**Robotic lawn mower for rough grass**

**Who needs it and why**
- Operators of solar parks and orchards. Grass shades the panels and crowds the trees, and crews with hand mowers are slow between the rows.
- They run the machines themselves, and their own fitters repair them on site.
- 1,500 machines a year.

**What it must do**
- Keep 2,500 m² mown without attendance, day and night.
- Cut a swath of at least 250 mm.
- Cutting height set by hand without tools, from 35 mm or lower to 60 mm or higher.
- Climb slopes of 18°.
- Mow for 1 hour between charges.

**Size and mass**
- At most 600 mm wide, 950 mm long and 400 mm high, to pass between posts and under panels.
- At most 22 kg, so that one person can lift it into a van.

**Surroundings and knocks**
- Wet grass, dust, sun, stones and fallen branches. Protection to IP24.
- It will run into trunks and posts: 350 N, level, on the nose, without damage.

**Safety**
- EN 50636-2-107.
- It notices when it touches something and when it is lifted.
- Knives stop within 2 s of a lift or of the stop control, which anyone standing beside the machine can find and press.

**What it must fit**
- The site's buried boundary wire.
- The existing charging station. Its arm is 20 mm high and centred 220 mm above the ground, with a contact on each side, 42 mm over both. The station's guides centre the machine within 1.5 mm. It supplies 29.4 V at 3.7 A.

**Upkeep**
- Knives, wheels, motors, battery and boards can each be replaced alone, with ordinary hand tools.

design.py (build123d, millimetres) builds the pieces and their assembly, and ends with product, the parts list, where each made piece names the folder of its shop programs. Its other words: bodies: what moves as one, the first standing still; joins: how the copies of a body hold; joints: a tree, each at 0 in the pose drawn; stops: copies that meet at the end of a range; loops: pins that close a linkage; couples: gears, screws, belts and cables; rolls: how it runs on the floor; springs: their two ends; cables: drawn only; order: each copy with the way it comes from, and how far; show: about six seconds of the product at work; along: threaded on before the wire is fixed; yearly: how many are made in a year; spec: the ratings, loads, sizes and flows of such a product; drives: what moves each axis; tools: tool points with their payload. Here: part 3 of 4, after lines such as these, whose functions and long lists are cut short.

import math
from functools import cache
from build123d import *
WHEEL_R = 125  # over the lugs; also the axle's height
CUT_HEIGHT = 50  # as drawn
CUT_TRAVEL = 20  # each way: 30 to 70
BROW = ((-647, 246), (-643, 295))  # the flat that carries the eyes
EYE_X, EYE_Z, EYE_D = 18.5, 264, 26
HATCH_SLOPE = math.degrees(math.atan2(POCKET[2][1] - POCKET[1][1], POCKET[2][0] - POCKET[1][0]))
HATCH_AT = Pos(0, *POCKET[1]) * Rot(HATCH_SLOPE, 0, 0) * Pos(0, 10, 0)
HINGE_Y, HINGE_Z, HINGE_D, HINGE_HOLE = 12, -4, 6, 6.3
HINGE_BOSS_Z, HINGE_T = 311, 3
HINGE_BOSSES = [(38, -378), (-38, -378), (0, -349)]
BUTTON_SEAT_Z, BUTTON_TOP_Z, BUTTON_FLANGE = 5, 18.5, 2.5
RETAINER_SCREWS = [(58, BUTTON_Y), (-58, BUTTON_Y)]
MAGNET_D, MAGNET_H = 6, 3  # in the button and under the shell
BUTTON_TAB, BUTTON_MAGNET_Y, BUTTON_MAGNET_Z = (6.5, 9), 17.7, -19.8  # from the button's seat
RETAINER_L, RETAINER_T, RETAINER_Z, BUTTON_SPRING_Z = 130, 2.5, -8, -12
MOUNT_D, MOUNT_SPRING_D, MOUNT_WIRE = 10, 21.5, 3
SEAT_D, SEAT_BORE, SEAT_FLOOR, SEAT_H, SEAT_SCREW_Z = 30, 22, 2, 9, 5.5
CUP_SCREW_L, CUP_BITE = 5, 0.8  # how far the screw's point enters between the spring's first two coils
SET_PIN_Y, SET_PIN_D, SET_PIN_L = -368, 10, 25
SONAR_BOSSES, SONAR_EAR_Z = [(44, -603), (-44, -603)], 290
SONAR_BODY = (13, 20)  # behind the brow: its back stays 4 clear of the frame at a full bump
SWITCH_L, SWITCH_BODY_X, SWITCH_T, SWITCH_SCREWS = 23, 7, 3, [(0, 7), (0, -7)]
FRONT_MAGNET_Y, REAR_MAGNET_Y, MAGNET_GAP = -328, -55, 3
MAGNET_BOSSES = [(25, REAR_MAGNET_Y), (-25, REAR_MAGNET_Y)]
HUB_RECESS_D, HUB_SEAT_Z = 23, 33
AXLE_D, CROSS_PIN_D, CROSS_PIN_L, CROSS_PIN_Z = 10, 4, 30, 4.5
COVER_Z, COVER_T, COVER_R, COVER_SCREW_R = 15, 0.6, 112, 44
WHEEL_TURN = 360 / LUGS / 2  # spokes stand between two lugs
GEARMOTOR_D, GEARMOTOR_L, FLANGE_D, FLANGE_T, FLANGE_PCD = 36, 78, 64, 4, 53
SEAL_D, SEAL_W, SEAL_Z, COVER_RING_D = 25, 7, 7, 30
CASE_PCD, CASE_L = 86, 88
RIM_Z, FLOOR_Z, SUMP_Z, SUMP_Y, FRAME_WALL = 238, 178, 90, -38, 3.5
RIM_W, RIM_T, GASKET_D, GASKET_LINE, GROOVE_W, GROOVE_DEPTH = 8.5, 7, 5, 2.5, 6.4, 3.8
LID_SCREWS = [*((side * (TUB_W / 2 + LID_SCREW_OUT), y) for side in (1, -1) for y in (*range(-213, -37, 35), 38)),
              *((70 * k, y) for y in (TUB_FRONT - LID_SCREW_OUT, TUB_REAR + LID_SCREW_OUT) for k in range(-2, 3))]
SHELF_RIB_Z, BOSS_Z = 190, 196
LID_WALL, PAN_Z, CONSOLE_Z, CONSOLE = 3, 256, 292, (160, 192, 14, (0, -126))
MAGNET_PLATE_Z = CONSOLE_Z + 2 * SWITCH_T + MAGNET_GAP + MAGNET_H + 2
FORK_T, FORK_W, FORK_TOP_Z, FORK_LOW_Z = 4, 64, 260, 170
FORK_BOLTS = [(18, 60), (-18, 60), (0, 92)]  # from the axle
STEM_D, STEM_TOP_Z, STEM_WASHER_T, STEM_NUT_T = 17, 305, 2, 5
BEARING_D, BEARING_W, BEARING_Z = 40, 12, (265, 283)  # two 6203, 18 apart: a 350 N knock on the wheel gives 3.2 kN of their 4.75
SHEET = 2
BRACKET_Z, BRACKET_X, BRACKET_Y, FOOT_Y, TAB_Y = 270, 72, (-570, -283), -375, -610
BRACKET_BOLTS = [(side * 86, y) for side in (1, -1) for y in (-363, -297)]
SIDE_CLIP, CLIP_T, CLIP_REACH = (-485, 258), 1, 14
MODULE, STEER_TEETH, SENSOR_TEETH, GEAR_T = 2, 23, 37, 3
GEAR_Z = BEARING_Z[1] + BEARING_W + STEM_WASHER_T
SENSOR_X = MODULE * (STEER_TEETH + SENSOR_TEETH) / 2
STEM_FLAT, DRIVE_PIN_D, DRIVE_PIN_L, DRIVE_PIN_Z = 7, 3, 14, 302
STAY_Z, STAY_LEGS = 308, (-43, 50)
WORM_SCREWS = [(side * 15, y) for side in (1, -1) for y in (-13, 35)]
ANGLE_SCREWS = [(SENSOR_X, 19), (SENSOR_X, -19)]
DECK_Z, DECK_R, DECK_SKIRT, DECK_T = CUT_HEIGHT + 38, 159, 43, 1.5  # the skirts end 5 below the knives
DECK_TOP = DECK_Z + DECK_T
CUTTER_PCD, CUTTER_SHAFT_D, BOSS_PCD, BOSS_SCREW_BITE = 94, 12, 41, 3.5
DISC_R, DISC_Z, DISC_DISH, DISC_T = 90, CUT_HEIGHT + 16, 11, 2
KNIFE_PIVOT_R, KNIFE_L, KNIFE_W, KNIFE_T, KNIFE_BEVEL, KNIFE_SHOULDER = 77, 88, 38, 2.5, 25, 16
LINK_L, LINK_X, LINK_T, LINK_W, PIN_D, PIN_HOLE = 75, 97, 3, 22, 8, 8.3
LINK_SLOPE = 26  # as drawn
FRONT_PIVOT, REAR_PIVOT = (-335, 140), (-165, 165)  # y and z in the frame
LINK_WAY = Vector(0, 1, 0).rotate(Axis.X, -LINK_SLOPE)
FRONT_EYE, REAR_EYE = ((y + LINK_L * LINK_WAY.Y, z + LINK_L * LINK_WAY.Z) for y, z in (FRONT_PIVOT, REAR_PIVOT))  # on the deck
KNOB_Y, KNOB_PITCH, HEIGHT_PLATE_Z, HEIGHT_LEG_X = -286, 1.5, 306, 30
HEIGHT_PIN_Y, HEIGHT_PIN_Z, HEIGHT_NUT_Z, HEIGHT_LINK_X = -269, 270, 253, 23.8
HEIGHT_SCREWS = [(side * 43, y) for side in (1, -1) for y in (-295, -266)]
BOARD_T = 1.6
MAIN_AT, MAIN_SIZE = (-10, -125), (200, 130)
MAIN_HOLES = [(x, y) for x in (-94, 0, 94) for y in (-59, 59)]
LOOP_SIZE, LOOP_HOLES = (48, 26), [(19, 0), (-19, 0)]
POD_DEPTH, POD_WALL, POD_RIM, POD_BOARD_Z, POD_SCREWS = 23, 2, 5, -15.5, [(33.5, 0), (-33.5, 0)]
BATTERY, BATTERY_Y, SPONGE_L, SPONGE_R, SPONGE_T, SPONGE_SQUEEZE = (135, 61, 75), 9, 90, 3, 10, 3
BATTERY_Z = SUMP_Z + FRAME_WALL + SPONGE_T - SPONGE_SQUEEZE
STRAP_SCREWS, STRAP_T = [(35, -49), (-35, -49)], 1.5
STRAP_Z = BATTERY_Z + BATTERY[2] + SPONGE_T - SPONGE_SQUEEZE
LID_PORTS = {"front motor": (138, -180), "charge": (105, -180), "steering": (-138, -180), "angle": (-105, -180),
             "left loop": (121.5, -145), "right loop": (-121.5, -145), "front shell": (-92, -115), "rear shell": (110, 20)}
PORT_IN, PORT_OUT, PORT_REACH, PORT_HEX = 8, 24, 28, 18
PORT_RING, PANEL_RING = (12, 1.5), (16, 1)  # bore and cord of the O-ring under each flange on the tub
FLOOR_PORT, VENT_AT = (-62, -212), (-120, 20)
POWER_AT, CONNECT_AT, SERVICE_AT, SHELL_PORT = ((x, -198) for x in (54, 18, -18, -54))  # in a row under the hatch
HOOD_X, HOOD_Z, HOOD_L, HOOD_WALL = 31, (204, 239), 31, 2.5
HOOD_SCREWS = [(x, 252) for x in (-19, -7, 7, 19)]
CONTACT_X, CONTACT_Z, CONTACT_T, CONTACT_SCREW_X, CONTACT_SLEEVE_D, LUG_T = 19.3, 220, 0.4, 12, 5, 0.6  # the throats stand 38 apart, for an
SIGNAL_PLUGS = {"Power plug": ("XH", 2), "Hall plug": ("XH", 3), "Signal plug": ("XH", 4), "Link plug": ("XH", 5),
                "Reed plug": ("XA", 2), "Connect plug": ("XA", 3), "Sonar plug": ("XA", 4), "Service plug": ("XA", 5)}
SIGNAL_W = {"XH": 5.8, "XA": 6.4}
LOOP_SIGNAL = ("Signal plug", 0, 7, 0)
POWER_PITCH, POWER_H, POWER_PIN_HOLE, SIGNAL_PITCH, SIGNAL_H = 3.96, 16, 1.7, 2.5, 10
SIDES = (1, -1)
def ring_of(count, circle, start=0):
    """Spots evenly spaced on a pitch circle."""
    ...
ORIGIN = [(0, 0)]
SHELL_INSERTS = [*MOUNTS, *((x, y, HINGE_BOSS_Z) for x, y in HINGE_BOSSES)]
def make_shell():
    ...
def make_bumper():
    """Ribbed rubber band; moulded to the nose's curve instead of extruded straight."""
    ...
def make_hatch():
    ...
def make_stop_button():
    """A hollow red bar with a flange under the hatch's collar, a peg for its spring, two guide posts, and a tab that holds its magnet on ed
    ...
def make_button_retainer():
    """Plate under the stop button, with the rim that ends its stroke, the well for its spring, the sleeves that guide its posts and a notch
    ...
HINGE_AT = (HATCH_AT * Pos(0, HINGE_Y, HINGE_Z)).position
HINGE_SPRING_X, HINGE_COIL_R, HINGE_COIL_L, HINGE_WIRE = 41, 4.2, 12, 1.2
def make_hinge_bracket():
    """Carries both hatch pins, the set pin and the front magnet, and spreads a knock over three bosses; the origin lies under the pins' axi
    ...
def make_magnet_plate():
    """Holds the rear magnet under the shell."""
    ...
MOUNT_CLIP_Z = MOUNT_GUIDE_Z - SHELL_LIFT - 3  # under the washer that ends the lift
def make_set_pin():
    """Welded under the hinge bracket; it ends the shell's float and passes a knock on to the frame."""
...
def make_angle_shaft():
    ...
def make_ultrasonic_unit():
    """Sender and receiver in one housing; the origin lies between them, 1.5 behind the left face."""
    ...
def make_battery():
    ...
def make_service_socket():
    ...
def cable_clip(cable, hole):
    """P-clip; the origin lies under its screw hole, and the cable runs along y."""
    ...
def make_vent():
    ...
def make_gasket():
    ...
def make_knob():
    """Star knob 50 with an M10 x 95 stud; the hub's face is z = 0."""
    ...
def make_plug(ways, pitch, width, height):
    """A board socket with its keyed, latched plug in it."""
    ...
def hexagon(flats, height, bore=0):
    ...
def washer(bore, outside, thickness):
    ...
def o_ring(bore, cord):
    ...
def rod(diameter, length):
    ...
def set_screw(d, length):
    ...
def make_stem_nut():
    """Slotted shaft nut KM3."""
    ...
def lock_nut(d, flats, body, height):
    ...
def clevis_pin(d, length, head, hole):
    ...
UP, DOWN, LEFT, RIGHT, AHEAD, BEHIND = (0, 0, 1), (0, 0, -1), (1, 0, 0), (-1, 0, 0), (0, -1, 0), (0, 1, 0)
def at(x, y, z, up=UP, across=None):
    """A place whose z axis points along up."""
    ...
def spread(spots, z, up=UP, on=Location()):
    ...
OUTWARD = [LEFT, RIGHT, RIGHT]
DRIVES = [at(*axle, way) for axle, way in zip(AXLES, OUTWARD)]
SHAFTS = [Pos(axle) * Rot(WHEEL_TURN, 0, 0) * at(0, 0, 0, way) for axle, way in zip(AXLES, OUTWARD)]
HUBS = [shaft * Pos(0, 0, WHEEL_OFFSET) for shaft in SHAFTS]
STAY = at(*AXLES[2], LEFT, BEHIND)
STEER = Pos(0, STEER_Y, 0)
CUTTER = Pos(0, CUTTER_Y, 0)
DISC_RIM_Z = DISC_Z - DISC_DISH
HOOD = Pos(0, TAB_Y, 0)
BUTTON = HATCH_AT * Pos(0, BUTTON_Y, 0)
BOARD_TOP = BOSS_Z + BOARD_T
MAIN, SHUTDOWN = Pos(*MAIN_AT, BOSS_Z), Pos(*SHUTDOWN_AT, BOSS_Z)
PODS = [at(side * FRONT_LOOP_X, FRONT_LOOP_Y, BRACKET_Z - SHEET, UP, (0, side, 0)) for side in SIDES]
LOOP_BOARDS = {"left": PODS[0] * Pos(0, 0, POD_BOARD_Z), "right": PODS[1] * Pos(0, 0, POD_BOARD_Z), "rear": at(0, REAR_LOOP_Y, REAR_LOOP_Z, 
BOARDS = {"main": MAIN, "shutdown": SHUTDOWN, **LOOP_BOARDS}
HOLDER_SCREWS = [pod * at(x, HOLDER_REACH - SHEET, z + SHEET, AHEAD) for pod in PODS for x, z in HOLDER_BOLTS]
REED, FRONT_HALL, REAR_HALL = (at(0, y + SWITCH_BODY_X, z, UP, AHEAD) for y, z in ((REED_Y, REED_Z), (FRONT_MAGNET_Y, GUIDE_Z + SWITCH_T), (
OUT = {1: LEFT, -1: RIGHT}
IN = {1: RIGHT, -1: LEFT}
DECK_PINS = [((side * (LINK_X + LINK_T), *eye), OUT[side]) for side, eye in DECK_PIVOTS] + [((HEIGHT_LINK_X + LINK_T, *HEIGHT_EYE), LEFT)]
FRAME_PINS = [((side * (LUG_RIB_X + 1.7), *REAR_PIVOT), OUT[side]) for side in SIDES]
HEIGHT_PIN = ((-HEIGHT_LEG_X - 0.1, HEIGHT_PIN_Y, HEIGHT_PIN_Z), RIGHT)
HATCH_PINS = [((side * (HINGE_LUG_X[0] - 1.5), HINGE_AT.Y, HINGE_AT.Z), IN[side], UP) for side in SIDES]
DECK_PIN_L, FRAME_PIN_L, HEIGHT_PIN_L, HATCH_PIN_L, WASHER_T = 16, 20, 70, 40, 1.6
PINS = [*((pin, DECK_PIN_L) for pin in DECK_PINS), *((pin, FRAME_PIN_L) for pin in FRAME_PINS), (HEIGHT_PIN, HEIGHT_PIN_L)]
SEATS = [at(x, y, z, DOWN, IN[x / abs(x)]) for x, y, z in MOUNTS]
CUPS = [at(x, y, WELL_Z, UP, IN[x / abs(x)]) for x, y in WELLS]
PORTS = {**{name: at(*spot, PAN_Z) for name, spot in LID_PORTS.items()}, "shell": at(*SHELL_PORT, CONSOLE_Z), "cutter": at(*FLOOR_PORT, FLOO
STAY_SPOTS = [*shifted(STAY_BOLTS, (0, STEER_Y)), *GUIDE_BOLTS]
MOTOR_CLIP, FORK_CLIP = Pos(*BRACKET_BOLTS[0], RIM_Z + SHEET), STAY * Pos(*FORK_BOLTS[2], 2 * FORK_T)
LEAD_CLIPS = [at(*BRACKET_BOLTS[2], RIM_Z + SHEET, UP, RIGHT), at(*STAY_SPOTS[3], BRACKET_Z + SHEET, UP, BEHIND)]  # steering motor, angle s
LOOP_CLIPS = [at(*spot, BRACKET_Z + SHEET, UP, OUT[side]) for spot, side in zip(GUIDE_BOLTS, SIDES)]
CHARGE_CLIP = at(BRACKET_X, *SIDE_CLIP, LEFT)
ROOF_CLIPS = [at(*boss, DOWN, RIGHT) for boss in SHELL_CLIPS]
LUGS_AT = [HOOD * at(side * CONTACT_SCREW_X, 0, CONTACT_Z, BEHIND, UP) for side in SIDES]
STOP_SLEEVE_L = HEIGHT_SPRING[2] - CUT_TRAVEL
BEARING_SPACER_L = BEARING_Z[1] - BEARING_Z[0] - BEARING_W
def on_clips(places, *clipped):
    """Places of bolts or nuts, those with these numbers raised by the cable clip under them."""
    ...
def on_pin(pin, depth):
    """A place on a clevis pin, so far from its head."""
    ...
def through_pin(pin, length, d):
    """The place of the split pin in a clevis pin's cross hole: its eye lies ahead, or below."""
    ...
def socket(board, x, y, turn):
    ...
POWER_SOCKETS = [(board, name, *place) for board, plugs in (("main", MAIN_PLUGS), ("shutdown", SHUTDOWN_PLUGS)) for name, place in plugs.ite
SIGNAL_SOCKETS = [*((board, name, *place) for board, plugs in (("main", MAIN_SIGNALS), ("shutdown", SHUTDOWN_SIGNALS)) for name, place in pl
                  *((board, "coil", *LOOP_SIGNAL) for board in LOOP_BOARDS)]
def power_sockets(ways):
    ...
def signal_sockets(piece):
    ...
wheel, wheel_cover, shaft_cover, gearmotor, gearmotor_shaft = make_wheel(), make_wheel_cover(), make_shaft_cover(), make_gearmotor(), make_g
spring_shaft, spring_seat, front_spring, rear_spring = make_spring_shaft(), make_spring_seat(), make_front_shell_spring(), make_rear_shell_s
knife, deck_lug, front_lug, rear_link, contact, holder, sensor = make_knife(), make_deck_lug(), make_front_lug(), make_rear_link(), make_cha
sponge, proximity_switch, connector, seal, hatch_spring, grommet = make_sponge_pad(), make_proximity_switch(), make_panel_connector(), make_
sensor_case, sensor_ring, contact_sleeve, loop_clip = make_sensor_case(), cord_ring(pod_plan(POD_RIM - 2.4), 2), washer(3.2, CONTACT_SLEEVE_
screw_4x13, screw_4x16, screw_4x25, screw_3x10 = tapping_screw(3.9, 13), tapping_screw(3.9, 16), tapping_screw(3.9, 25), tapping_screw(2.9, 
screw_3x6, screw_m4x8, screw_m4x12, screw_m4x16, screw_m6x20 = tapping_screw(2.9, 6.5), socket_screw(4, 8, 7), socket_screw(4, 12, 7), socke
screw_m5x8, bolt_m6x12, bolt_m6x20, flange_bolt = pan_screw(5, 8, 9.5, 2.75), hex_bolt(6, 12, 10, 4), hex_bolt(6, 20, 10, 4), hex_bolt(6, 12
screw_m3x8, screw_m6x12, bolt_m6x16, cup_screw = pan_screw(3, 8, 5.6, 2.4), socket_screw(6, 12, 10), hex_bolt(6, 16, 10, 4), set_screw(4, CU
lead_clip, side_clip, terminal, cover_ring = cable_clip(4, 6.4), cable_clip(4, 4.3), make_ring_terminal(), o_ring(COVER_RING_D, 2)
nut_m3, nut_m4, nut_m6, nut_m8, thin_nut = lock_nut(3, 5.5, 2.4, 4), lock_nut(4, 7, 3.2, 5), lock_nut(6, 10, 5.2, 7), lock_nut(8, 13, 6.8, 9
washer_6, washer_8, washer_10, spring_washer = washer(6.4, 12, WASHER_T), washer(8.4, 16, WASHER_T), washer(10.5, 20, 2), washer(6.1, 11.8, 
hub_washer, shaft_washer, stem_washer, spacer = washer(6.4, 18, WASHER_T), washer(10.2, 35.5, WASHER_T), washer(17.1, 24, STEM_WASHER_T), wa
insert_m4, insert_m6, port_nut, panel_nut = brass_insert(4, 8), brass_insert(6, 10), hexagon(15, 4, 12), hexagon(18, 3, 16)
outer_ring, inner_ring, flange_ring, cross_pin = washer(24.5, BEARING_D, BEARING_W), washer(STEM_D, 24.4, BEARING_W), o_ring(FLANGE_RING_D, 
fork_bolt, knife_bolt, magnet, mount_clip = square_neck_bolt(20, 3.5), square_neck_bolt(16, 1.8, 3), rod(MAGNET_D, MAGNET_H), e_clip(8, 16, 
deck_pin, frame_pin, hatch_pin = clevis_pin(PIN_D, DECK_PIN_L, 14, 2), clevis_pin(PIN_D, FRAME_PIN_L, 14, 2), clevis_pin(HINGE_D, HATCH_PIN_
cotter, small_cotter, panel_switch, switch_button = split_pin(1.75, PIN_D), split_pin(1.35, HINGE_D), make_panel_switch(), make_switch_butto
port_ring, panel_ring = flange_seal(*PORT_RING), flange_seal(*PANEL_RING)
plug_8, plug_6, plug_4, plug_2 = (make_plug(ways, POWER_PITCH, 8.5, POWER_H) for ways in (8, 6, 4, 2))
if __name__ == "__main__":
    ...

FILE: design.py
    power_plug, hall_plug, signal_plug, link_plug, reed_plug, connect_plug, sonar_plug, service_plug = (
        make_plug(ways, SIGNAL_PITCH, SIGNAL_W[series], SIGNAL_H) for series, ways in SIGNAL_PLUGS.values())
    assembly = Compound(children=[
        Location() * make_main_frame(),  # Main frame-1
        Location() * make_frame_lid(),  # Frame lid-1
        Pos(0, 0, RIM_Z - GROOVE_DEPTH / 2) * make_gasket(),  # Gasket-1
        *[place * screw_4x16 for place in spread(LID_SCREWS, RIM_Z + LID_WALL)],  # Lid screw
        Location() * make_shell(),  # Shell-1
        Location() * make_bumper(),  # Bumper-1
        HATCH_AT * make_hatch(),  # Hatch-1
        BUTTON * Pos(0, 0, BUTTON_SEAT_Z) * make_stop_button(),  # Stop button-1
        BUTTON * make_button_retainer(),  # Button retainer-1
        BUTTON * Pos(0, 0, BUTTON_SPRING_Z) * make_button_spring(),  # Button spring-1
        BUTTON * at(-MAGNET_H / 2, BUTTON_MAGNET_Y, BUTTON_SEAT_Z + BUTTON_MAGNET_Z, LEFT) * magnet,  # Button magnet-1
        *[place * screw_4x13 for place in spread(RETAINER_SCREWS, RETAINER_Z - RETAINER_T, DOWN, HATCH_AT)],  # Retainer screw
        Pos(0, HINGE_AT.Y, HINGE_BOSS_Z) * make_hinge_bracket(),  # Hinge bracket-1
        *[place * screw_m6x12 for place in spread(HINGE_BOSSES, HINGE_BOSS_Z - HINGE_T, DOWN)],  # Hinge screw
        *[on_pin(pin, 0) * hatch_pin for pin in HATCH_PINS],  # Hatch pin
        *[on_pin(pin, HATCH_PIN_L - 4.3) * washer_6 for pin in HATCH_PINS],  # Hatch washer
        *[through_pin(pin, HATCH_PIN_L, HINGE_D) * small_cotter for pin in HATCH_PINS],  # Hatch split pin
        *[Pos(side * HINGE_SPRING_X, HINGE_AT.Y, HINGE_AT.Z) * hatch_spring for side in SIDES],  # Hatch spring
        Pos(0, BROW[0][0], EYE_Z) * make_ultrasonic_unit(),  # Ultrasonic unit-1
        *[place * screw_3x10 for place in spread(SONAR_BOSSES, SONAR_EAR_Z - 3, DOWN)],  # Sonar screw
        Pos(0, REAR_MAGNET_Y, MAGNET_PLATE_Z) * make_magnet_plate(),  # Magnet plate-1
        *[place * Pos(SWITCH_BODY_X, 0, SWITCH_T + MAGNET_GAP) * magnet for place in (FRONT_HALL, REAR_HALL)],  # Shell magnet
        *[place * screw_3x10 for place in spread(MAGNET_BOSSES, MAGNET_PLATE_Z - SHEET, DOWN)],  # Magnet plate screw
        REED * proximity_switch,  # Stop reed switch-1
        *[place * screw_3x10 for place in spread(SWITCH_SCREWS, -SWITCH_T, DOWN, REED)],  # Reed screw
        *[place * side_clip for place in ROOF_CLIPS],  # Shell clip
        *[place * Pos(0, 0, CLIP_T) * screw_4x13 for place in ROOF_CLIPS],  # Shell clip screw
        *[at(*mount, DOWN) * insert_m6 for mount in SHELL_INSERTS],  # Shell insert
        *[seat * spring_seat for seat in SEATS],  # Spring seat
        *[seat * Pos(0, 0, SEAT_FLOOR) * washer_6 for seat in SEATS],  # Seat washer
        *[seat * Pos(0, 0, SEAT_FLOOR + WASHER_T) * screw_m6x12 for seat in SEATS],  # Seat screw
        *[cup * Pos(0, 0, SEAT_FLOOR) * Rot(0, 0, 180) * front_spring for cup in CUPS[:2]],  # Front shell spring
        *[cup * Pos(0, 0, SEAT_FLOOR) * Rot(0, 0, 180) * rear_spring for cup in CUPS[2:]],  # Rear shell spring
        *[cup * spring_shaft for cup in CUPS],  # Spring shaft
        *[cup * at(MOUNT_SPRING_D / 2 - CUP_BITE + CUP_SCREW_L, 0, SEAT_SCREW_Z, LEFT) * cup_screw for cup in [*SEATS, *CUPS]],  # Cup set screw
        *[place * washer_10 for place in spread(WELLS, MOUNT_CLIP_Z + 1)],  # Lift washer
        *[at(x, y, MOUNT_CLIP_Z, UP, IN[x / abs(x)]) * mount_clip for x, y in WELLS],  # Lift clip
        at(0, SET_PIN_Y, HINGE_BOSS_Z - HINGE_T, DOWN) * make_set_pin(),  # Set pin-1
        # Wheel drives: left, right, front
        *[place * gearmotor for place in DRIVES],  # Gearmotor
        *[place * gearmotor_shaft for place in SHAFTS],  # Gearmotor shaft
        *[place * Pos(0, 0, 0.75) * flange_ring for place in DRIVES],  # Flange O-ring
        *[place * shaft_cover for place in DRIVES],  # Shaft cover
        *[place * Pos(0, 0, FLANGE_T + 0.75) * cover_ring for place in DRIVES],  # Cover O-ring
        *[place * Pos(0, 0, SEAL_Z) * seal for place in DRIVES],  # Oil seal
        *[place * insert_m4 for drive in DRIVES[:2] for place in spread(FLANGE_HOLES, 0, on=drive)],  # Frame insert
        *[place * screw_m4x16 for drive in DRIVES[:2] for place in spread(FLANGE_HOLES, SEAL_Z, on=drive)],  # Rear motor screw
        *[place * screw_m4x12 for place in spread(FLANGE_HOLES, SEAL_Z, on=DRIVES[2])],  # Front motor screw
        *[hub * Pos(0, 0, -WASHER_T) * shaft_washer for hub in HUBS],  # Shaft washer
        *[hub * at(-CROSS_PIN_L / 2, 0, CROSS_PIN_Z, LEFT) * cross_pin for hub in HUBS],  # Cross pin
        *[hub * wheel for hub in HUBS],  # Wheel
        *[hub * Pos(0, 0, COVER_Z - COVER_T) * wheel_cover for hub in HUBS],  # Wheel cover
        *[place * screw_4x25 for hub in HUBS for place in spread(ring_of(3, 2 * COVER_SCREW_R), COVER_Z - COVER_T, DOWN, hub)],  # Wheel cover screw
        *[hub * Pos(0, 0, HUB_SEAT_Z) * hub_washer for hub in HUBS],  # Hub washer
        *[hub * Pos(0, 0, HUB_SEAT_Z + WASHER_T) * spring_washer for hub in HUBS],  # Hub spring washer
        *[hub * Pos(0, 0, HUB_SEAT_Z + 2 * WASHER_T) * bolt_m6x12 for hub in HUBS],  # Hub bolt
        # Fork
        STAY * make_motor_stay(),  # Motor stay-1
        STAY * Pos(0, 0, FORK_T) * make_motor_case(),  # Motor case-1
        STAY * Pos(0, 0, FORK_T + 0.75) * o_ring(CASE_RING_D, 2),  # Case O-ring-1
        STAY * Pos(0, 0, CASE_L - 2) * grommet,  # Grommet-1
        *[place * screw_4x16 for place in spread(CASE_SCREWS, 0, DOWN, STAY)],  # Case screw
        *[place * fork_bolt for place in spread(FORK_BOLTS, 0, DOWN, STAY)],  # Fork bolt
        FORK_CLIP * cable_clip(5, 8.4),  # Fork clip-1
        *[place * nut_m8 for place in on_clips(spread(FORK_BOLTS, 2 * FORK_T, on=STAY), 2)],  # Fork nut
        STEER * Pos(0, 0, FORK_TOP_Z) * make_front_fork(),  # Front fork-1
        STEER * Pos(0, 0, FORK_TOP_Z) * make_fork_stem(),  # Fork stem-1
        *[STEER * Pos(0, 0, z) * stem_washer for z in (BEARING_Z[0] - STEM_WASHER_T, GEAR_Z - STEM_WASHER_T)],  # Stem washer
        *[STEER * Pos(0, 0, z) * inner_ring for z in BEARING_Z],  # Bearing inner ring
        *[STEER * Pos(0, 0, z) * outer_ring for z in BEARING_Z],  # Bearing outer ring
        STEER * Pos(0, 0, BEARING_Z[0] + BEARING_W) * washer(17.2, 22, BEARING_SPACER_L),  # Bearing spacer-1
        STEER * Pos(0, 0, GEAR_Z) * make_steering_gear(),  # Steering gear-1
        STEER * Pos(0, 0, GEAR_Z + GEAR_T) * make_stem_nut(),  # Stem nut-1
        STEER * at(0, -DRIVE_PIN_L / 2, DRIVE_PIN_Z, BEHIND) * rod(DRIVE_PIN_D, DRIVE_PIN_L),  # Drive pin-1
        # Steering
        STEER * Pos(0, 0, BRACKET_Z) * make_steering_bracket(),  # Steering bracket-1
        *[place * spacer for place in spread(BRACKET_BOLTS, RIM_Z - 4.5)],  # Bracket spacer
        *[place * bolt_m6x20 for place in on_clips(spread(BRACKET_BOLTS, RIM_Z + SHEET), 0, 2)],  # Bracket bolt
        *[place * washer_6 for place in spread(BRACKET_BOLTS, RIM_Z - 4.5, DOWN)],  # Bracket washer
        *[place * nut_m6 for place in spread(BRACKET_BOLTS, RIM_Z - 4.5 - WASHER_T, DOWN)],  # Bracket nut
        STEER * Pos(0, 0, BRACKET_Z) * make_bearing_housing(),  # Bearing housing-1
        *[place * screw_m5x8 for place in spread(HOUSING_SCREWS, BRACKET_Z - SHEET, DOWN, STEER)],  # Housing screw
        STEER * Pos(0, 0, BRACKET_Z) * make_steering_stay(),  # Steering stay-1
        *[place * bolt_m6x16 for place in spread(STAY_SPOTS, BRACKET_Z - SHEET, DOWN)],  # Stay bolt
        *[place * nut_m6 for place in on_clips(spread(STAY_SPOTS, BRACKET_Z + SHEET), 3, 4, 5)],  # Stay nut
        MOTOR_CLIP * loop_clip,  # Motor clip-1
        *[place * loop_clip for place in LOOP_CLIPS],  # Loop clip
        *[place * lead_clip for place in LEAD_CLIPS],  # Lead clip
        CHARGE_CLIP * side_clip,  # Side clip-1
        CHARGE_CLIP * Pos(0, 0, -SHEET) * Rot(180, 0, 0) * screw_m4x12,  # Clip screw-1
        CHARGE_CLIP * Pos(0, 0, CLIP_T) * nut_m4,  # Clip nut-1
        Pos(0, SET_PIN_Y, BRACKET_Z) * make_cover_guide(),  # Cover guide-1

        STEER * Pos(0, 0, STAY_Z) * make_steering_motor(),  # Steering motor-1
        STEER * Pos(0, 0, STAY_Z) * make_steering_shaft(),  # Steering motor shaft-1
        *[place * screw_m4x8 for place in spread(WORM_SCREWS, STAY_Z - SHEET, DOWN, STEER)],  # Steering motor screw
        STEER * Pos(SENSOR_X, 0, STAY_Z) * make_angle_sensor(),  # Angle sensor-1
        STEER * Pos(SENSOR_X, 0, STAY_Z) * make_angle_shaft(),  # Angle sensor shaft-1
        STEER * Pos(SENSOR_X, 0, GEAR_Z) * make_sensor_gear(),  # Sensor gear-1
        STEER * at(SENSOR_X, 0, GEAR_Z, DOWN) * washer(4.3, 9, 0.8),  # Sensor gear washer-1
        STEER * at(SENSOR_X, 0, GEAR_Z - 0.8, DOWN) * nut_m4,  # Sensor gear nut-1
        *[place * screw_m4x12 for place in spread(ANGLE_SCREWS, STAY_Z - SHEET, DOWN, STEER)],  # Angle sensor screw
        *[place * nut_m4 for place in spread(ANGLE_SCREWS, STAY_Z + 3, on=STEER)],  # Angle sensor nut
        HOOD * make_contact_cover(),  # Contact cover-1
        *[HOOD * at(x, -HOOD_WALL, z, AHEAD) * screw_3x10 for x, z in HOOD_SCREWS],  # Contact cover screw
        *[HOOD * Pos(0, -HOOD_WALL, CONTACT_Z) * Rot(0, turn, 0) * contact for turn in (0, 180)],  # Charging contact
        *[HOOD * at(side * CONTACT_SCREW_X, -HOOD_WALL - CONTACT_T, CONTACT_Z, AHEAD) * screw_m3x8 for side in SIDES],  # Contact screw
        *[place * Pos(0, 0, -HOOD_WALL) * contact_sleeve for place in LUGS_AT],  # Contact sleeve
        *[place * terminal for place in LUGS_AT],  # Ring terminal
        *[place * Pos(0, 0, LUG_T) * nut_m3 for place in LUGS_AT],  # Contact nut
        # Cutter
        CUTTER * Pos(0, 0, DECK_Z) * make_deck(),  # Deck-1
        *[at(side * DECK_LUG_X, FRONT_EYE[0], DECK_TOP, UP, OUT[side]) * front_lug for side in SIDES],  # Front lug
        *[at(side * DECK_LUG_X, REAR_EYE[0], DECK_TOP, UP, OUT[side]) * deck_lug for side in SIDES],  # Deck lug
        Pos(HEIGHT_LUG_X, HEIGHT_PIN_Y, DECK_TOP) * deck_lug,  # Deck lug-3
        CUTTER * Pos(0, 0, DECK_TOP) * make_cutter_motor(),  # Cutter motor-1
        CUTTER * Pos(0, 0, DECK_TOP) * make_cutter_shaft(),  # Cutter motor shaft-1
        CUTTER * Pos(0, 0, DECK_Z) * make_cutter_cover(),  # Cutter cover-1
        *[place * washer_6 for place in spread(CUTTER_SCREWS, DECK_Z - CUP_T, DOWN, CUTTER)],  # Cutter washer
        *[place * spring_washer for place in spread(CUTTER_SCREWS, DECK_Z - CUP_T - WASHER_T, DOWN, CUTTER)],  # Cutter spring washer
        *[place * screw_m6x20 for place in spread(CUTTER_SCREWS, DECK_Z - CUP_T - 2 * WASHER_T, DOWN, CUTTER)],  # Cutter screw
        CUTTER * Pos(0, 0, DISC_Z) * make_cutter_boss(),  # Cutter boss-1
        CUTTER * at(CUTTER_SHAFT_D / 2 - BOSS_SCREW_BITE + 12, 0, DISC_Z + BOSS_SCREW_Z, LEFT) * set_screw(6, 12),  # Boss set screw-1
        CUTTER * Pos(0, 0, DISC_Z) * make_knife_disc(),  # Knife disc-1
        *[place * flange_bolt for place in spread(DISC_BOLTS, DISC_Z - DISC_T, DOWN, CUTTER)],  # Disc bolt
        *[CUTTER * Rot(0, 0, turn) * Pos(KNIFE_PIVOT_R, 0, CUT_HEIGHT) * knife for turn in (0, 180)],  # Knife
        *[place * knife_bolt for place in spread(KNIFE_PIVOTS, CUT_HEIGHT, DOWN, CUTTER)],  # Knife bolt
        *[place * washer_8 for place in spread(KNIFE_PIVOTS, DISC_RIM_Z, on=CUTTER)],  # Knife washer
        *[place * nut_m8 for place in spread(KNIFE_PIVOTS, DISC_RIM_Z + WASHER_T, on=CUTTER)],  # Knife nut
        # Links and height adjuster
        Pos(0, *FRONT_PIVOT) * Rot(-LINK_SLOPE, 0, 0) * make_link_bracket(),  # Link bracket-1
        Pos(0, *FRONT_PIVOT) * Rot(90, 0, 0) * make_link_pin(),  # Link pin-1
        *[at(x, *REAR_PIVOT, LEFT, LINK_WAY) * rear_link for x in (LINK_X, -LINK_X - LINK_T)],  # Rear link
        at(HEIGHT_LINK_X, HEIGHT_PIN_Y, HEIGHT_PIN_Z, LEFT) * make_height_link(),  # Height link-1
        *[on_pin(pin, 0) * deck_pin for pin in DECK_PINS],  # Deck pin
        *[on_pin(pin, 0) * frame_pin for pin in FRAME_PINS],  # Frame pin
        on_pin(HEIGHT_PIN, 0) * clevis_pin(PIN_D, HEIGHT_PIN_L, 14, 2),  # Height pin-1
        *[on_pin(pin, LINK_T + WASHER_T + 0.1) * washer_8 for pin in DECK_PINS],  # Link washer
        *[on_pin(pin, length - 4.42) * washer_8 for pin, length in PINS],  # Pin washer
        *[at(side * (LONG_PIN_HOLE_X - 0.92), *FRONT_PIVOT, IN[side]) * washer_8 for side in SIDES],  # Pin washer
        *[through_pin(pin, length, PIN_D) * cotter for pin, length in PINS],  # Split pin
        *[at(side * LONG_PIN_HOLE_X, FRONT_PIVOT[0] - PIN_D / 2 - 0.05, FRONT_PIVOT[1], AHEAD, UP) * cotter for side in SIDES],  # Split pin
        Pos(0, KNOB_Y, RIM_Z) * make_height_plate(),  # Height plate-1
        *[place * screw_4x16 for place in spread(HEIGHT_SCREWS, RIM_Z + SHEET)],  # Height plate screw
        Pos(0, KNOB_Y, HEIGHT_NUT_Z) * make_height_bracket(),  # Height bracket-1
        at(0, KNOB_Y, HEIGHT_NUT_Z, DOWN) * hexagon(17, 8, 10),  # Weld nut-1
        Pos(0, KNOB_Y, HEIGHT_NUT_Z + LINK_T) * make_height_spring(),  # Height spring-1
        Pos(0, KNOB_Y, HEIGHT_NUT_Z + LINK_T) * washer(10.5, 13, STOP_SLEEVE_L),  # Stop sleeve-1
        at(0, KNOB_Y, HEIGHT_NUT_Z - 8 - CUT_TRAVEL, DOWN) * lock_nut(10, 16, 8.4, 11.4),  # Stop nut-1
        Pos(0, KNOB_Y, HEIGHT_PLATE_Z + 2) * make_knob(),  # Knob bolt-1
        *[Pos(0, KNOB_Y, z) * washer_10 for z in (HEIGHT_PLATE_Z, HEIGHT_PLATE_Z - SHEET - 2.1)],  # Knob washer
        *[Pos(0, KNOB_Y, HEIGHT_PLATE_Z - SHEET - 2.1 - 5 * k) * thin_nut for k in (1, 2)],  # Knob nut
        # Electrics
        Pos(0, BATTERY_Y, BATTERY_Z) * make_battery(),  # Battery-1
        *[Pos(0, BATTERY_Y, z) * sponge for z in (SUMP_Z + FRAME_WALL, STRAP_Z - SPONGE_T)],  # Sponge pad
        Pos(0, STRAP_SCREWS[0][1], BOSS_Z) * make_battery_strap(),  # Battery strap-1
        *[place * screw_4x13 for place in spread(STRAP_SCREWS, BOSS_Z + STRAP_T)],  # Strap screw
        MAIN * make_main_board(),  # Main board-1
        *[place * screw_4x13 for place in spread(shifted(MAIN_HOLES, MAIN_AT), BOARD_TOP)],  # Main board screw
        SHUTDOWN * make_shutdown_board(),  # Shutdown board-1
        *[place * screw_3x10 for place in [*spread(SMALL_BOSSES, BOARD_TOP), *spread(LOOP_HOLES, BOARD_T, on=LOOP_BOARDS["rear"])]],  # Small board screw
        *[pod * holder for pod in PODS],  # Sensor holder
        *[place * screw_m4x12 for place in HOLDER_SCREWS],  # Holder screw
        *[place * Pos(0, 0, -2 * SHEET) * Rot(180, 0, 0) * nut_m4 for place in HOLDER_SCREWS],  # Holder nut
        *[pod * Pos(LOOP_SIGNAL[1:3]) * grommet for pod in PODS],  # Sensor grommet
        *[pod * sensor_case for pod in PODS],  # Sensor case
        *[pod * Pos(0, 0, -0.75) * sensor_ring for pod in PODS],  # Sensor O-ring
        *[place * screw_3x10 for pod in PODS for place in spread(POD_SCREWS, SHEET, on=pod)],  # Sensor case screw
        *[board * sensor for board in LOOP_BOARDS.values()],  # Boundary sensor
        *[place * screw_3x6 for pod in PODS for place in spread(LOOP_HOLES, POD_BOARD_Z + BOARD_T, on=pod)],  # Sensor screw
        *[place * plug_8 for place in power_sockets(8)],  # Motor plug
        *[place * plug_6 for place in power_sockets(6)],  # Drive plug
        *[place * plug_4 for place in power_sockets(4)],  # Supply plug
        *[place * plug_2 for place in power_sockets(2)],  # Two-way plug
        *[place * power_plug for place in signal_sockets("Power plug")],  # Power plug
        *[place * hall_plug for place in signal_sockets("Hall plug")],  # Hall plug
        *[place * signal_plug for place in signal_sockets("Signal plug")],  # Signal plug
        *[place * link_plug for place in signal_sockets("Link plug")],  # Link plug
        *[place * reed_plug for place in signal_sockets("Reed plug")],  # Reed plug
        *[place * connect_plug for place in signal_sockets("Connect plug")],  # Connect plug
        *[place * sonar_plug for place in signal_sockets("Sonar plug")],  # Sonar plug
        *[place * service_plug for place in signal_sockets("Service plug")],  # Service plug
        *[place * proximity_switch for place in (FRONT_HALL, REAR_HALL)],  # Shell sensor
        *[place * screw_3x10 for hall in (FRONT_HALL, REAR_HALL) for place in spread(SWITCH_SCREWS, 0, on=hall)],  # Proximity screw
        Pos(*POWER_AT, CONSOLE_Z) * panel_switch,  # Power switch-1
        Pos(*POWER_AT, CONSOLE_Z) * switch_button,  # Power button-1
        Pos(*CONNECT_AT, CONSOLE_Z) * panel_switch,  # Connect switch-1
        Pos(*CONNECT_AT, CONSOLE_Z) * switch_button,  # Connect button-1
        Pos(*SERVICE_AT, CONSOLE_Z) * make_service_socket(),  # Service socket-1
        *[place * panel_nut for place in spread([POWER_AT, CONNECT_AT, SERVICE_AT], CONSOLE_Z - LID_WALL, DOWN)],  # Panel nut
        *[place * connector for place in PORTS.values()],  # Panel connector
        Pos(*VENT_AT, PAN_Z) * make_vent(),  # Vent-1
        *[place * port_ring for place in [*PORTS.values(), Pos(*VENT_AT, PAN_Z)]],  # Port O-ring
        *[place * panel_ring for place in spread([POWER_AT, CONNECT_AT, SERVICE_AT], CONSOLE_Z)],  # Panel O-ring
        *[place * port_nut for place in [*spread([*LID_PORTS.values(), VENT_AT], PAN_Z - LID_WALL, DOWN), at(*SHELL_PORT, CONSOLE_Z - LID_WALL, DOWN), at(*FLOOR_PORT, FLOOR_Z + FRAME_WALL)]],  # Port nut
    ])


# ---------------------------------------------------------------- Product

def each(name, *numbers):
    """Copies of a piece: each("Pin", 3) is the first three, each("Pin", 3, 4) the third and fourth."""
    first, last = (1, numbers[0]) if len(numbers) == 1 else numbers
    return [f"{name}-{k}" for k in range(first, last + 1)]


def one(*names):
    return [f"{name}-1" for name in names]


def made(name, material, finish, **more):
    return {name: {"folder": name.lower().replace(" ", "_"), "material": material, "finish": finish, **more}}


def standard(size, *names):
    return {name: {"bought": size} for name in names}


def unit(name, sold_as, material, finish, grams, threads=(), **more):
    return {name: {"bought": sold_as, "material": material, "finish": finish, "grams": grams, **({"threads": list(threads)} if threads else {}), **more}}


def thread(male, d, pitch, start, end):
    return {"male": male, "d": d, "pitch": pitch, "from": list(start), "to": list(end)}


def tapped(spots, d, pitch, start, end):
    return [thread(False, d, pitch, (x, y, start), (x, y, end)) for x, y in spots]


def male(d, pitch, start, end):
    return [thread(True, d, pitch, (0, 0, start), (0, 0, end))]


def put(copies, way=UP, travel=60, **more):
    return {"put": [copies] if isinstance(copies, str) else copies, "from": list(way), "travel": travel, **more}


def group(name, first, *steps):
    return {"group": name, "steps": [{"put": [first] if isinstance(first, str) else first}, *steps]}


def lead(d, finish, *corners):
    """A cable through corners (x, y, z) on the frame or (x, y, z, body), bent round each at more than three diameters."""
    spots = [(Vector(c[:3]), c[3] if len(c) > 3 else "frame") for c in corners]
    ways = [(b - a).normalized() for (a, _), (b, _) in zip(spots, spots[1:])]
    through = [(spots[0][1], spots[0][0], ways[0])]
    for (p, body), a, b in zip(spots[1:], ways, ways[1:]):
        cut = max(3.4 * d * math.tan(math.radians(a.get_angle(b)) / 2), d)
        through += [(body, p - a * cut, a), (body, p + b * cut, b)]
    through.append((spots[-1][1], spots[-1][0], ways[-1]))
    return {"d": d, "finish": finish, "through": [[body, [round(v, 1) for v in p], [round(v, 3) for v in way]] for body, p, way in through]}


def plug(board, name, run_z):
    """The top of a plug, and the corner over it at the height where its cable runs."""
    for plugs, height in ((POWER_SOCKETS, POWER_H), (SIGNAL_SOCKETS, SIGNAL_H)):
        for owner, called, *_, x, y, turn in plugs:
            if (owner, called) == (board, name):
                p = (socket(board, x, y, turn) * Pos(0, 0, height)).position
                return [(p.X, p.Y, p.Z), (p.X, p.Y, run_z)]


def back(name):
    """The back of a panel connector, inside the tub."""
    return tuple((PORTS[name] * Pos(0, 0, -PORT_IN)).position)


def service_loop(start, board, name, turn_y, out_z, home_z):
    """Corners from a part in the lid, along the tub and back again to a plug, so that the lid can be raised 150 with it plugged in."""
    (x, y, _), (top, over) = start, plug(board, name, home_z)
    return [start, (x, y, out_z), (x, turn_y, out_z), (top[0], turn_y, home_z), over, top]


def port(name, run):
    """Where a cable leaves the plug of a panel connector, and a corner so far beyond."""
    return [tuple((PORTS[name] * Pos(0, -PORT_REACH - y, PORT_OUT)).position) for y in (0, run)]


def tail(switch, side, run, *body):
    """A corner so far beyond one end of a magnetic switch, and that end, where its lead leaves."""
    return [(*(switch * Pos(SWITCH_BODY_X, side * (SWITCH_L / 2 + y), 0)).position, *body) for y in (run, 0)]


def clipped(clip, d, before, after, *body):
    """Corners on both sides of a cable clip, measured along its y."""
    return [(*(clip * Pos(CLIP_REACH, y, d / 2 + 1)).position, *body) for y in (before, after)]


def wires(d, ways, pitch, step, corners):
    """Single cores side by side, one for each finish."""
    return [lead(d, finish, *(tuple(Vector(c) + Vector(step) * pitch * (k - (len(ways) - 1) / 2)) for c in corners)) for k, finish in enumerate(ways)]


def hinge(name, on, moves, at_, axis, *limits, **more):
    return {"name": name, "type": "hinge", "on": on, "moves": moves, "at": list(at_), "axis": list(axis), **({"range": list(limits)} if limits else {}), **more}


def slide(name, on, moves, at_, axis, *limits, **more):
    return {**hinge(name, on, moves, at_, axis, *limits, **more), "type": "slide"}


def wheel_copies(k):
    return [*(f"{name}-{k}" for name in ("Wheel", "Gearmotor shaft", "Shaft washer", "Cross pin", "Wheel cover", "Hub washer", "Hub spring washer", "Hub bolt")), *each("Wheel cover screw", 3 * k - 2, 3 * k)]


def drive_steps(k, screws):
    """Gearmotor, seal, shaft cover and cross pin of one wheel."""
    out = OUTWARD[k - 1]
    return [group(f"gearmotor {k}", [f"Gearmotor-{k}", f"Gearmotor shaft-{k}"], put(f"Flange O-ring-{k}", [-v for v in out], 90)), put(f"@gearmotor {k}", out, 110),
            group(f"shaft cover {k}", f"Shaft cover-{k}", put(f"Oil seal-{k}", out), put(f"Cover O-ring-{k}", [-v for v in out])), put(f"@shaft cover {k}", out), put(screws, out), put(f"Shaft washer-{k}", out),
            put(f"Cross pin-{k}", Vector(DOWN).rotate(Axis.X, WHEEL_TURN), 60)]


def wheel_steps(k):
    out = OUTWARD[k - 1]
    back = [-v for v in out]
    return [group(f"wheel {k}", f"Wheel-{k}", put(f"Wheel cover-{k}", back), put(each("Wheel cover screw", 3 * k - 2, 3 * k), back)), put(f"@wheel {k}", out, 90),
            put(f"Hub washer-{k}", out), put(f"Hub spring washer-{k}", out), put(f"Hub bolt-{k}", out)]


def pin_steps(pin, k, out):
    """A clevis pin from its head's side, then its washer and split pin."""
    return [put(pin, out, HEIGHT_PIN_L + 5 if pin == "Height pin-1" else 24), {"put": [f"Pin washer-{k}"], "path": [[-8 * v for v in out], *([[0, 0, -26], [150 * v for v in out]] if pin.startswith("Frame") else [[0, 0, -1]])]}, put(f"Split pin-{k}", AHEAD, 24)]


def plugs_on(board):
    names = {8: "Motor plug", 6: "Drive plug", 4: "Supply plug", 2: "Two-way plug"}
    power = [f"{names[n]}-{sum(s[2] == n for s in POWER_SOCKETS[:k + 1])}" for k, (owner, _, n, *_) in enumerate(POWER_SOCKETS) if owner == board]
    return power + [f"{kind}-{sum(s[2] == kind for s in SIGNAL_SOCKETS[:k + 1])}" for k, (owner, _, kind, *_) in enumerate(SIGNAL_SOCKETS) if owner == board]


DECK_LUGS = [*each("Front lug", 2), *each("Deck lug", 3)]
BOARD_COPIES = dict(zip([*one("Main board", "Shutdown board"), *each("Boundary sensor", 3)], BOARDS))
GEARMOTOR = "brushless DC motor with planetary gearhead, 36 mm, 24 V, 150:1, 34 rpm, 4 N m, Hall sensors, 64 flange, 10 shaft"
CUTTER_MOTOR = "brushless motor 24 V 90 W, 3000 rpm, 80 flange, IP65, Hall sensors"
STEERING_MOTOR = "DC worm gear motor, 58 x 40 box, 8 mm shaft with 3 mm cross hole, 24 V, 10 rpm, 3.5 N m"
ANGLE_SENSOR = "sealed angle potentiometer 5k, flange mount, 6 mm D shaft with M4 end"
POWER_SWITCH, CONNECT_SWITCH = "panel push switch 16 mm, latching, sealed, 3 A", "panel push button 16 mm, momentary, sealed, lit"
PANEL = {"Power": POWER_AT, "Connect": CONNECT_AT}
GROMMET = "sealing rubber grommet for a 10 mm hole, 2 mm panel and 5 mm cable"
LOCK_WASHER = "spring lock washer DIN 127 M6"
BEARING = "sealed deep groove ball bearing 6203-2RS, 17 x 40 x 12"
STEEL, COATED, PLATED = "mild steel S235", "black paint", "zinc steel"
TURNING = "free-cutting steel 11SMnPb30"
HATCH_UP = Vector(UP).rotate(Axis.X, HATCH_SLOPE)
KNOB_TURN = CUT_TRAVEL / KNOB_PITCH * 360
WHEEL_SPEED = 1.6e6 / 3600 / WHEEL_R * 180 / math.pi  # 1.6 km/h
CUP_THREAD = [thread(False, 4, 0.7, (SEAT_D / 2, 0, SEAT_SCREW_Z), (SEAT_BORE / 2, 0, SEAT_SCREW_Z))]
SHELL_SPRINGS = [*each("Front shell spring", 2), *each("Rear shell spring", 2)]
CHARGE_FORK = (40, TAB_Y + 32, CONTACT_Z + 14)
SHELL_FORK = (-120, -262, 314, "shell")
SONAR_OUTLET = (-17, BROW[0][0] + sum(SONAR_BODY) / 2)

product = {
    "name": "Three-wheel-drive robotic mower",
    "yearly": 1500,
    "pieces": {
        **made("Main frame", "PP-GF30", "black plastic"), **made("Frame lid", "PP-GF30", "black plastic"),
        **made("Shell", "ASA", "#efebdf plastic"), **made("Hatch", "ASA", "#efebdf plastic"), **made("Bumper", "rubber EPDM", "black rubber"),
        **made("Stop button", "ASA", "#c0281e plastic"), **made("Button retainer", "ASA", "black plastic"),
        **made("Wheel", "PA6-GF30", "#33363a plastic"), **made("Shaft cover", "PA6-GF30", "black plastic"), **made("Motor case", "PP-GF30", "black plastic"), **made("Sensor case", "PP-GF30", "black plastic"),
        **made("Contact cover", "PA6-GF30 V0", "black plastic"), **made("Charging contact", "phosphor bronze", "nickel"),
        **made("Wheel cover", "steel DC01", COATED), **made("Front fork", "structural steel S355", COATED), **made("Steering bracket", STEEL, COATED), **made("Steering stay", STEEL, COATED),
        **made("Motor stay", STEEL, COATED, threads=tapped(FLANGE_HOLES, 4, 0.7, 0, FORK_T)),
        **made("Fork stem", STEEL, COATED, threads=male(STEM_D, 1, STEM_L, STEM_L - STEM_THREAD_L)),
        **made("Bearing housing", "aluminium 6061-T6", "aluminium"), **made("Steering gear", STEEL, PLATED), **made("Sensor gear", STEEL, PLATED), **made("Cover guide", STEEL, COATED),
        **made("Deck", STEEL, COATED), **made("Deck lug", STEEL, COATED), **made("Front lug", STEEL, COATED), **made("Link bracket", STEEL, PLATED), **made("Rear link", STEEL, PLATED), **made("Link pin", STEEL, PLATED),
        **made("Height link", STEEL, PLATED), **made("Height plate", STEEL, PLATED), **made("Height bracket", STEEL, PLATED),
        **made("Cutter boss", TURNING, PLATED), **made("Knife disc", "steel DC01", COATED), **made("Cutter cover", "steel DC01", COATED), **made("Knife", "alloy steel 42CrMo4", "steel"),
        **made("Hinge bracket", STEEL, PLATED), **made("Magnet plate", STEEL, PLATED), **made("Battery strap", "galvanised steel DX51D", PLATED),
        **made("Sensor holder", "stainless steel 304", "stainless steel"), **made("Sponge pad", "foam", "dark grey foam"),
        **made("Spring shaft", TURNING, PLATED, threads=CUP_THREAD), **made("Spring seat", TURNING, PLATED, threads=CUP_THREAD), **made("Set pin", STEEL, PLATED),
        **{name: entry for spring in ("Front shell spring", "Rear shell spring", "Button spring", "Height spring") for name, entry in made(spring, "stainless steel 304", "stainless steel").items()},
        **made("Main board", "FR4", "green"), **made("Shutdown board", "FR4", "green"), **made("Boundary sensor", "FR4", "green"),
        **unit("Gearmotor", GEARMOTOR, "steel", "steel", 500), **unit("Gearmotor shaft", GEARMOTOR, "steel C45", "steel", 41, tapped(ORIGIN, 6, 1, AXLE_END, AXLE_END - 14)),
        **unit("Cutter motor", CUTTER_MOTOR, "aluminium", "aluminium", 1050, tapped(CUTTER_SCREWS, 6, 1, 0, 10)), **unit("Cutter motor shaft", CUTTER_MOTOR, "steel C45", "steel", 60),
        **unit("Steering motor", STEERING_MOTOR, "zinc alloy", "zinc alloy", 390, tapped(WORM_SCREWS, 4, 0.7, 0, 8)), **unit("Steering motor shaft", STEERING_MOTOR, "steel", "steel", 19),
        **unit("Angle sensor", ANGLE_SENSOR, "PBT-GF30", "black plastic", 18), **unit("Angle sensor shaft", ANGLE_SENSOR, "stainless steel 303", "stainless steel", 9, male(4, 0.7, ANGLE_SEAT - GEAR_T + 0.4, ANGLE_SEAT - GEAR_T - 7.5)),
        **unit("Ultrasonic unit", "sealed ultrasonic range sensor 40 kHz, 5 V, sender and receiver", "ABS", "#1c1e24 plastic", 55),
        **unit("Battery", "lithium-ion battery pack 7S3P, 25.2 V 10 Ah, with protection board and thermistor", "ABS", "blue plastic", 1140),
        **unit("Stop reed switch", "reed switch, flat pack 23 x 14 x 6, normally open, shuts at 4 mT and opens at 2.8 mT, 0.5 A", "ABS", "black plastic", 3),
        **unit("Shell sensor", "Hall proximity sensor, flat pack 23 x 14 x 6, either pole, on at 25 mT and off at 20 mT, 5 V, IP67", "ABS", "black plastic", 3),
        **unit("Power switch", POWER_SWITCH, "stainless steel 304", "stainless steel", 14, male(16, 1, 0, -15)), **unit("Power button", POWER_SWITCH, "stainless steel 304", "stainless steel", 2),
        **unit("Connect switch", CONNECT_SWITCH, "stainless steel 304", "stainless steel", 14, male(16, 1, 0, -15)), **unit("Connect button", CONNECT_SWITCH, "stainless steel 304", "stainless steel", 2),
        **unit("Service socket", "sealed USB panel socket 16 mm with cap", "PA6", "black plastic", 9, male(16, 1, 0, -12)),
        **unit("Panel nut", "panel nut M16 x 1", "brass", "nickel", 2.4, tapped(ORIGIN, 16, 1, 0, 3)),
        # Each connector is drawn as one piece with its plug in it
        **unit("Panel connector", "panel connector M12 x 1.5 with angled plug, 3 x 8 A and 5 signal contacts, IP67", "PA6", "black plastic", 14, male(12, 1.5, 0, -PORT_IN)),
        **unit("Ring terminal", "angled ring terminal M3 for 1 mm2", "copper", "nickel", 0.6),
        **{name: entry for clip, cable, screw in (("Motor clip", 5, 6), ("Loop clip", 5, 6), ("Fork clip", 5, 8), ("Lead clip", 4, 6), ("Side clip", 4, 4), ("Shell clip", 4, 4))
           for name, entry in unit(clip, f"rubber-lined P-clip for {cable} mm cable, M{screw} eye", "steel", PLATED, 3).items()},
        **unit("Vent", "membrane vent M12 x 1.5, IP67", "PA6", "black plastic", 3, male(12, 1.5, 0, -9)),
        **unit("Port nut", "nylon locknut M12 x 1.5", "PA6", "black plastic", 0.6, tapped(ORIGIN, 12, 1.5, 0, 4)),
        **unit("Grommet", GROMMET, "rubber EPDM", "black rubber", 0.7), **unit("Sensor grommet", GROMMET, "rubber EPDM", "black rubber", 0.7),
        **unit("Sensor O-ring", "O-ring 52 x 2, nbr", "rubber NBR", "black rubber", 0.6),
        # The charging current runs from contact to terminal through this sleeve, and the screw's clamp with it, past the plastic
        **unit("Contact sleeve", f"knurled brass sleeve 3.2 x {CONTACT_SLEEVE_D} x {HOOD_WALL}, nickel plated", "brass", "nickel", 0.25),
        **unit("Gasket", "endless rubber cord ring 5 mm, EPDM", "rubber EPDM", "black rubber", 28),
        **unit("Oil seal", "rotary shaft seal 10 x 25 x 7, type AS, nbr", "rubber NBR", "black rubber", 5),
        **unit("Motor plug", "JST VH 8-way connector, socket and latched plug, 10 A", "PA6", "white plastic", 5),
        **unit("Drive plug", "JST VH 6-way connector, socket and latched plug, 10 A a way", "PA6", "white plastic", 3.8),
        **unit("Supply plug", "JST VH 4-way connector, socket and latched plug, 10 A a way", "PA6", "white plastic", 2.6),
        **unit("Two-way plug", "JST VH 2-way connector, socket and latched plug, 10 A", "PA6", "white plastic", 1.4),
        **unit("Power plug", "JST XH 2-way connector, socket and keyed plug, 3 A", "PA6", "white plastic", 0.4),
        **unit("Hall plug", "JST XH 3-way connector, socket and keyed plug, 3 A", "PA6", "white plastic", 0.6),
        **unit("Signal plug", "JST XH 4-way connector, socket and keyed plug, 3 A", "PA6", "white plastic", 0.8),
        **unit("Link plug", "JST XH 5-way connector, socket and keyed plug, 3 A", "PA6", "white plastic", 1),
        **unit("Reed plug", "JST XA 2-way connector, socket and latched plug, 3 A", "PA6", "white plastic", 0.5),
        **unit("Connect plug", "JST XA 3-way connector, socket and latched plug, 3 A", "PA6", "white plastic", 0.7),
        **unit("Sonar plug", "JST XA 4-way connector, socket and latched plug, 3 A", "PA6", "white plastic", 0.9),
        **unit("Service plug", "JST XA 5-way connector, socket and latched plug, 3 A", "PA6", "white plastic", 1.1),
        **unit("Knob bolt", "star knob 50 with M10 x 95 stud", "PA6-GF30", "black plastic", 100, male(10, KNOB_PITCH, 0, -95)),
        **unit("Weld nut", "weld nut DIN 929 M10", STEEL, PLATED, 10, tapped(ORIGIN, 10, KNOB_PITCH, 0, 8)),
        **unit("Hatch spring", "torsion spring, wire 1.2, 9 coils, 9.6 outside, 30 degrees of preload", "stainless spring steel 301", "stainless steel", 2.6),
        **unit("Fork bolt", "square-neck bolt M8 x 20, short neck, zinc plated", "steel", PLATED, 16, male(8, 1.25, -4, -20)),
        **unit("Knife bolt", "square-neck bolt M8 x 16 with a 16 mm shoulder, class 10.9", "steel", PLATED, 20, male(8, 1.25, -5, -16)),
        **unit("Disc bolt", "serrated hex flange bolt M6 x 12, class 8.8, zinc plated, DIN 6921", "steel", PLATED, 7.5, male(6, 1, -1, -12)),
        **unit("Deck pin", f"clevis pin ISO2341 B 8 x {DECK_PIN_L}", "steel", PLATED, 10), **unit("Frame pin", f"clevis pin ISO2341 B 8 x {FRAME_PIN_L}", "steel", PLATED, 11),
        **unit("Height pin", f"clevis pin ISO2341 B 8 x {HEIGHT_PIN_L}", "steel", PLATED, 31), **unit("Hatch pin", f"clevis pin ISO2341 B 6 x {HATCH_PIN_L}", "steel", PLATED, 10),
        # Split pins are soft wire that is bent open after fitting, not springy
        **unit("Split pin", "opened split pin ISO1234 2 x 16", "mild steel", PLATED, 0.4, flexible=True),
        **unit("Hatch split pin", "opened split pin ISO1234 1.6 x 12", "mild steel", PLATED, 0.2, flexible=True),
        **unit("Hub washer", "large washer ISO7093 M6, 18 x 1.6", "steel", PLATED, 2.8), **unit("Shaft washer", "washer 10 x 35.5 x 1.6", "steel", PLATED, 11),
        **unit("Stem nut", "slotted shaft nut KM3, M17 x 1, 28 x 5, DIN 981", "steel", PLATED, 13, tapped(ORIGIN, STEM_D, 1, 0, STEM_NUT_T)),
        **unit("Drive pin", f"hardened dowel pin {DRIVE_PIN_D} m6 x {DRIVE_PIN_L}, steel, ISO 8734", "bearing steel 100Cr6", "steel", 0.8),
        **unit("Bearing spacer", f"spacer sleeve 17.2 x 22 x {BEARING_SPACER_L}", "steel", PLATED, 7),
        **unit("Cup set screw", f"cone point set screw M4 x {CUP_SCREW_L} with locking patch, ISO 4027", "steel", PLATED, 0.3, male(4, 0.7, 0, 1.6 - CUP_SCREW_L)),
        **unit("Boss set screw", "cone point set screw M6 x 12 with locking patch, ISO 4027", "steel", PLATED, 2.1, male(6, 1, 0, -9.6)),
        **unit("Stem washer", "shim ring 17 x 24 x 2, steel, DIN 988", "steel", PLATED, 3.5), **unit("Bracket spacer", "spacer sleeve 6.2 x 7.8 x 4.5", "steel", PLATED, 0.6),
        **unit("Cutter spring washer", LOCK_WASHER, "spring steel", PLATED, 0.9), **unit("Hub spring washer", LOCK_WASHER, "spring steel", PLATED, 0.9),
        **unit("Stop sleeve", f"spacer sleeve 10.5 x 13 x {STOP_SLEEVE_L:.1f}", "steel", PLATED, 5.8),
        **unit("Bearing inner ring", BEARING, "bearing steel 100Cr6", "steel", 21), **unit("Bearing outer ring", BEARING, "bearing steel 100Cr6", "steel", 44),
        **standard(f"ORING {FLANGE_RING_D}x2", "Flange O-ring"), **standard(f"ORING {CASE_RING_D}x2", "Case O-ring"), **standard(f"ORING {COVER_RING_D}x2", "Cover O-ring"),
        **standard("ORING {}x{}".format(*PORT_RING), "Port O-ring"), **standard("ORING {}x{}".format(*PANEL_RING), "Panel O-ring"),
        # Set screws, the stem's nut, and the screws in inserts and tapped holes, have a locking patch, which also seals the front motor's four through holes; it is not drawn
        **standard("TAPPING 3.9x16", "Lid screw", "Case screw", "Height plate screw"), **standard("TAPPING 3.9x25", "Wheel cover screw"),
        **standard("TAPPING 3.9x13", "Retainer screw", "Strap screw", "Main board screw", "Shell clip screw"),
        **standard("TAPPING 2.9x9.5", "Sonar screw", "Magnet plate screw", "Contact cover screw", "Small board screw", "Proximity screw", "Reed screw", "Sensor case screw"),
        **standard("TAPPING 2.9x6.5", "Sensor screw"), **standard("ISO7045 M3x8", "Contact screw"), **standard("ISO4762 M4x8", "Steering motor screw"), **standard("ISO4762 M4x12", "Front motor screw", "Angle sensor screw", "Clip screw", "Holder screw"),
        **standard("ISO4762 M4x16", "Rear motor screw"), **standard("ISO7380 M5x8", "Housing screw"), **standard("ISO4762 M6x20", "Cutter screw"), **standard("ISO4762 M6x12", "Seat screw", "Hinge screw"),
        **standard("ISO4017 M6x12", "Hub bolt"), **standard("ISO4017 M6x16", "Stay bolt"), **standard("ISO4017 M6x20", "Bracket bolt"),
        **standard("ISO10511 M3", "Contact nut"), **standard("ISO10511 M4", "Angle sensor nut", "Clip nut", "Holder nut", "Sensor gear nut"), **standard("ISO7040 M6", "Bracket nut", "Stay nut"), **standard("ISO7040 M8", "Fork nut", "Knife nut"),
        **standard("ISO4035 M10", "Knob nut"), **standard("ISO7040 M10", "Stop nut"), **standard("ISO7089 M6", "Hatch washer", "Seat washer", "Bracket washer", "Cutter washer"),
        **standard("ISO7089 M4", "Sensor gear washer"), **standard("ISO7089 M8", "Knife washer", "Link washer", "Pin washer"), **standard("ISO7089 M10", "Lift washer", "Knob washer"),

        **standard("DIN6799 8", "Lift clip"), **standard(f"ISO2338 {CROSS_PIN_D}x{CROSS_PIN_L}", "Cross pin"),
        **standard("INSERT M4x8", "Frame insert"), **standard("INSERT M6x10", "Shell insert"),
        **standard(f"MAGNET {MAGNET_D}x{MAGNET_H}", "Shell magnet", "Button magnet"),
    },
    "bodies": {
        "frame": one("Main frame"),
        "left wheel": wheel_copies(1), "right wheel": wheel_copies(2), "front wheel": wheel_copies(3),
        "fork": [*one("Front fork", "Fork stem", "Motor stay", "Motor case", "Case O-ring", "Grommet", "Steering gear", "Stem nut", "Drive pin", "Bearing spacer", "Steering motor shaft"),
                 "Gearmotor-3", "Flange O-ring-3", "Shaft cover-3", "Cover O-ring-3", "Oil seal-3", "Fork clip-1", *each("Front motor screw", 4), *each("Case screw", 4), *each("Fork bolt", 3), *each("Fork nut", 3),
                 *each("Stem washer", 2), *each("Bearing inner ring", 2)],
        "sensor gear": one("Sensor gear", "Angle sensor shaft", "Sensor gear washer", "Sensor gear nut"),
        "link bracket": one("Link bracket"), "left link": ["Rear link-1"], "right link": ["Rear link-2"], "height link": one("Height link"),
        "deck": [*one("Deck", "Cutter motor", "Cutter cover"), *DECK_LUGS, *each("Cutter washer", 4), *each("Cutter spring washer", 4), *each("Cutter screw", 4),
                 *each("Deck pin", 5), *each("Link washer", 5), *each("Pin washer", 5), *each("Split pin", 5)],
        "rotor": [*one("Cutter motor shaft", "Cutter boss", "Boss set screw", "Knife disc"), *each("Disc bolt", 3), *each("Knife bolt", 2), *each("Knife washer", 2), *each("Knife nut", 2)],
        "first knife": ["Knife-1"], "second knife": ["Knife-2"],
        "knob": [*one("Knob bolt", "Stop nut"), *each("Knob washer", 2), *each("Knob nut", 2)],
        # The stop sleeve and the lift washers lie loose but captive on their shafts, and are counted with what they rest on
        "height bracket": [*one("Height bracket", "Weld nut", "Height pin", "Stop sleeve"), "Pin washer-8", "Split pin-8"],
        "spring shafts": [*each("Spring shaft", 4), *each("Lift washer", 4), *each("Lift clip", 4), *each("Cup set screw", 5, 8), *SHELL_SPRINGS],
        "shell": [*one("Shell", "Bumper", "Hinge bracket", "Ultrasonic unit", "Magnet plate", "Set pin", "Stop reed switch"), *each("Shell insert", 7), *each("Hinge screw", 3), *each("Cup set screw", 4), *each("Spring seat", 4), *each("Seat washer", 4),
                  *each("Seat screw", 4), *each("Shell clip", 3), *each("Shell clip screw", 3),
                  *(copy for name in ("Sonar screw", "Reed screw", "Shell magnet", "Magnet plate screw", "Hatch pin", "Hatch washer", "Hatch split pin", "Hatch spring") for copy in each(name, 2))],
        "hatch": [*one("Hatch", "Button retainer", "Button spring"), *each("Retainer screw", 2)],
        "stop button": one("Stop button", "Button magnet"),
        **{f"{name.lower()} button": one(f"{name} button") for name in PANEL},
    },
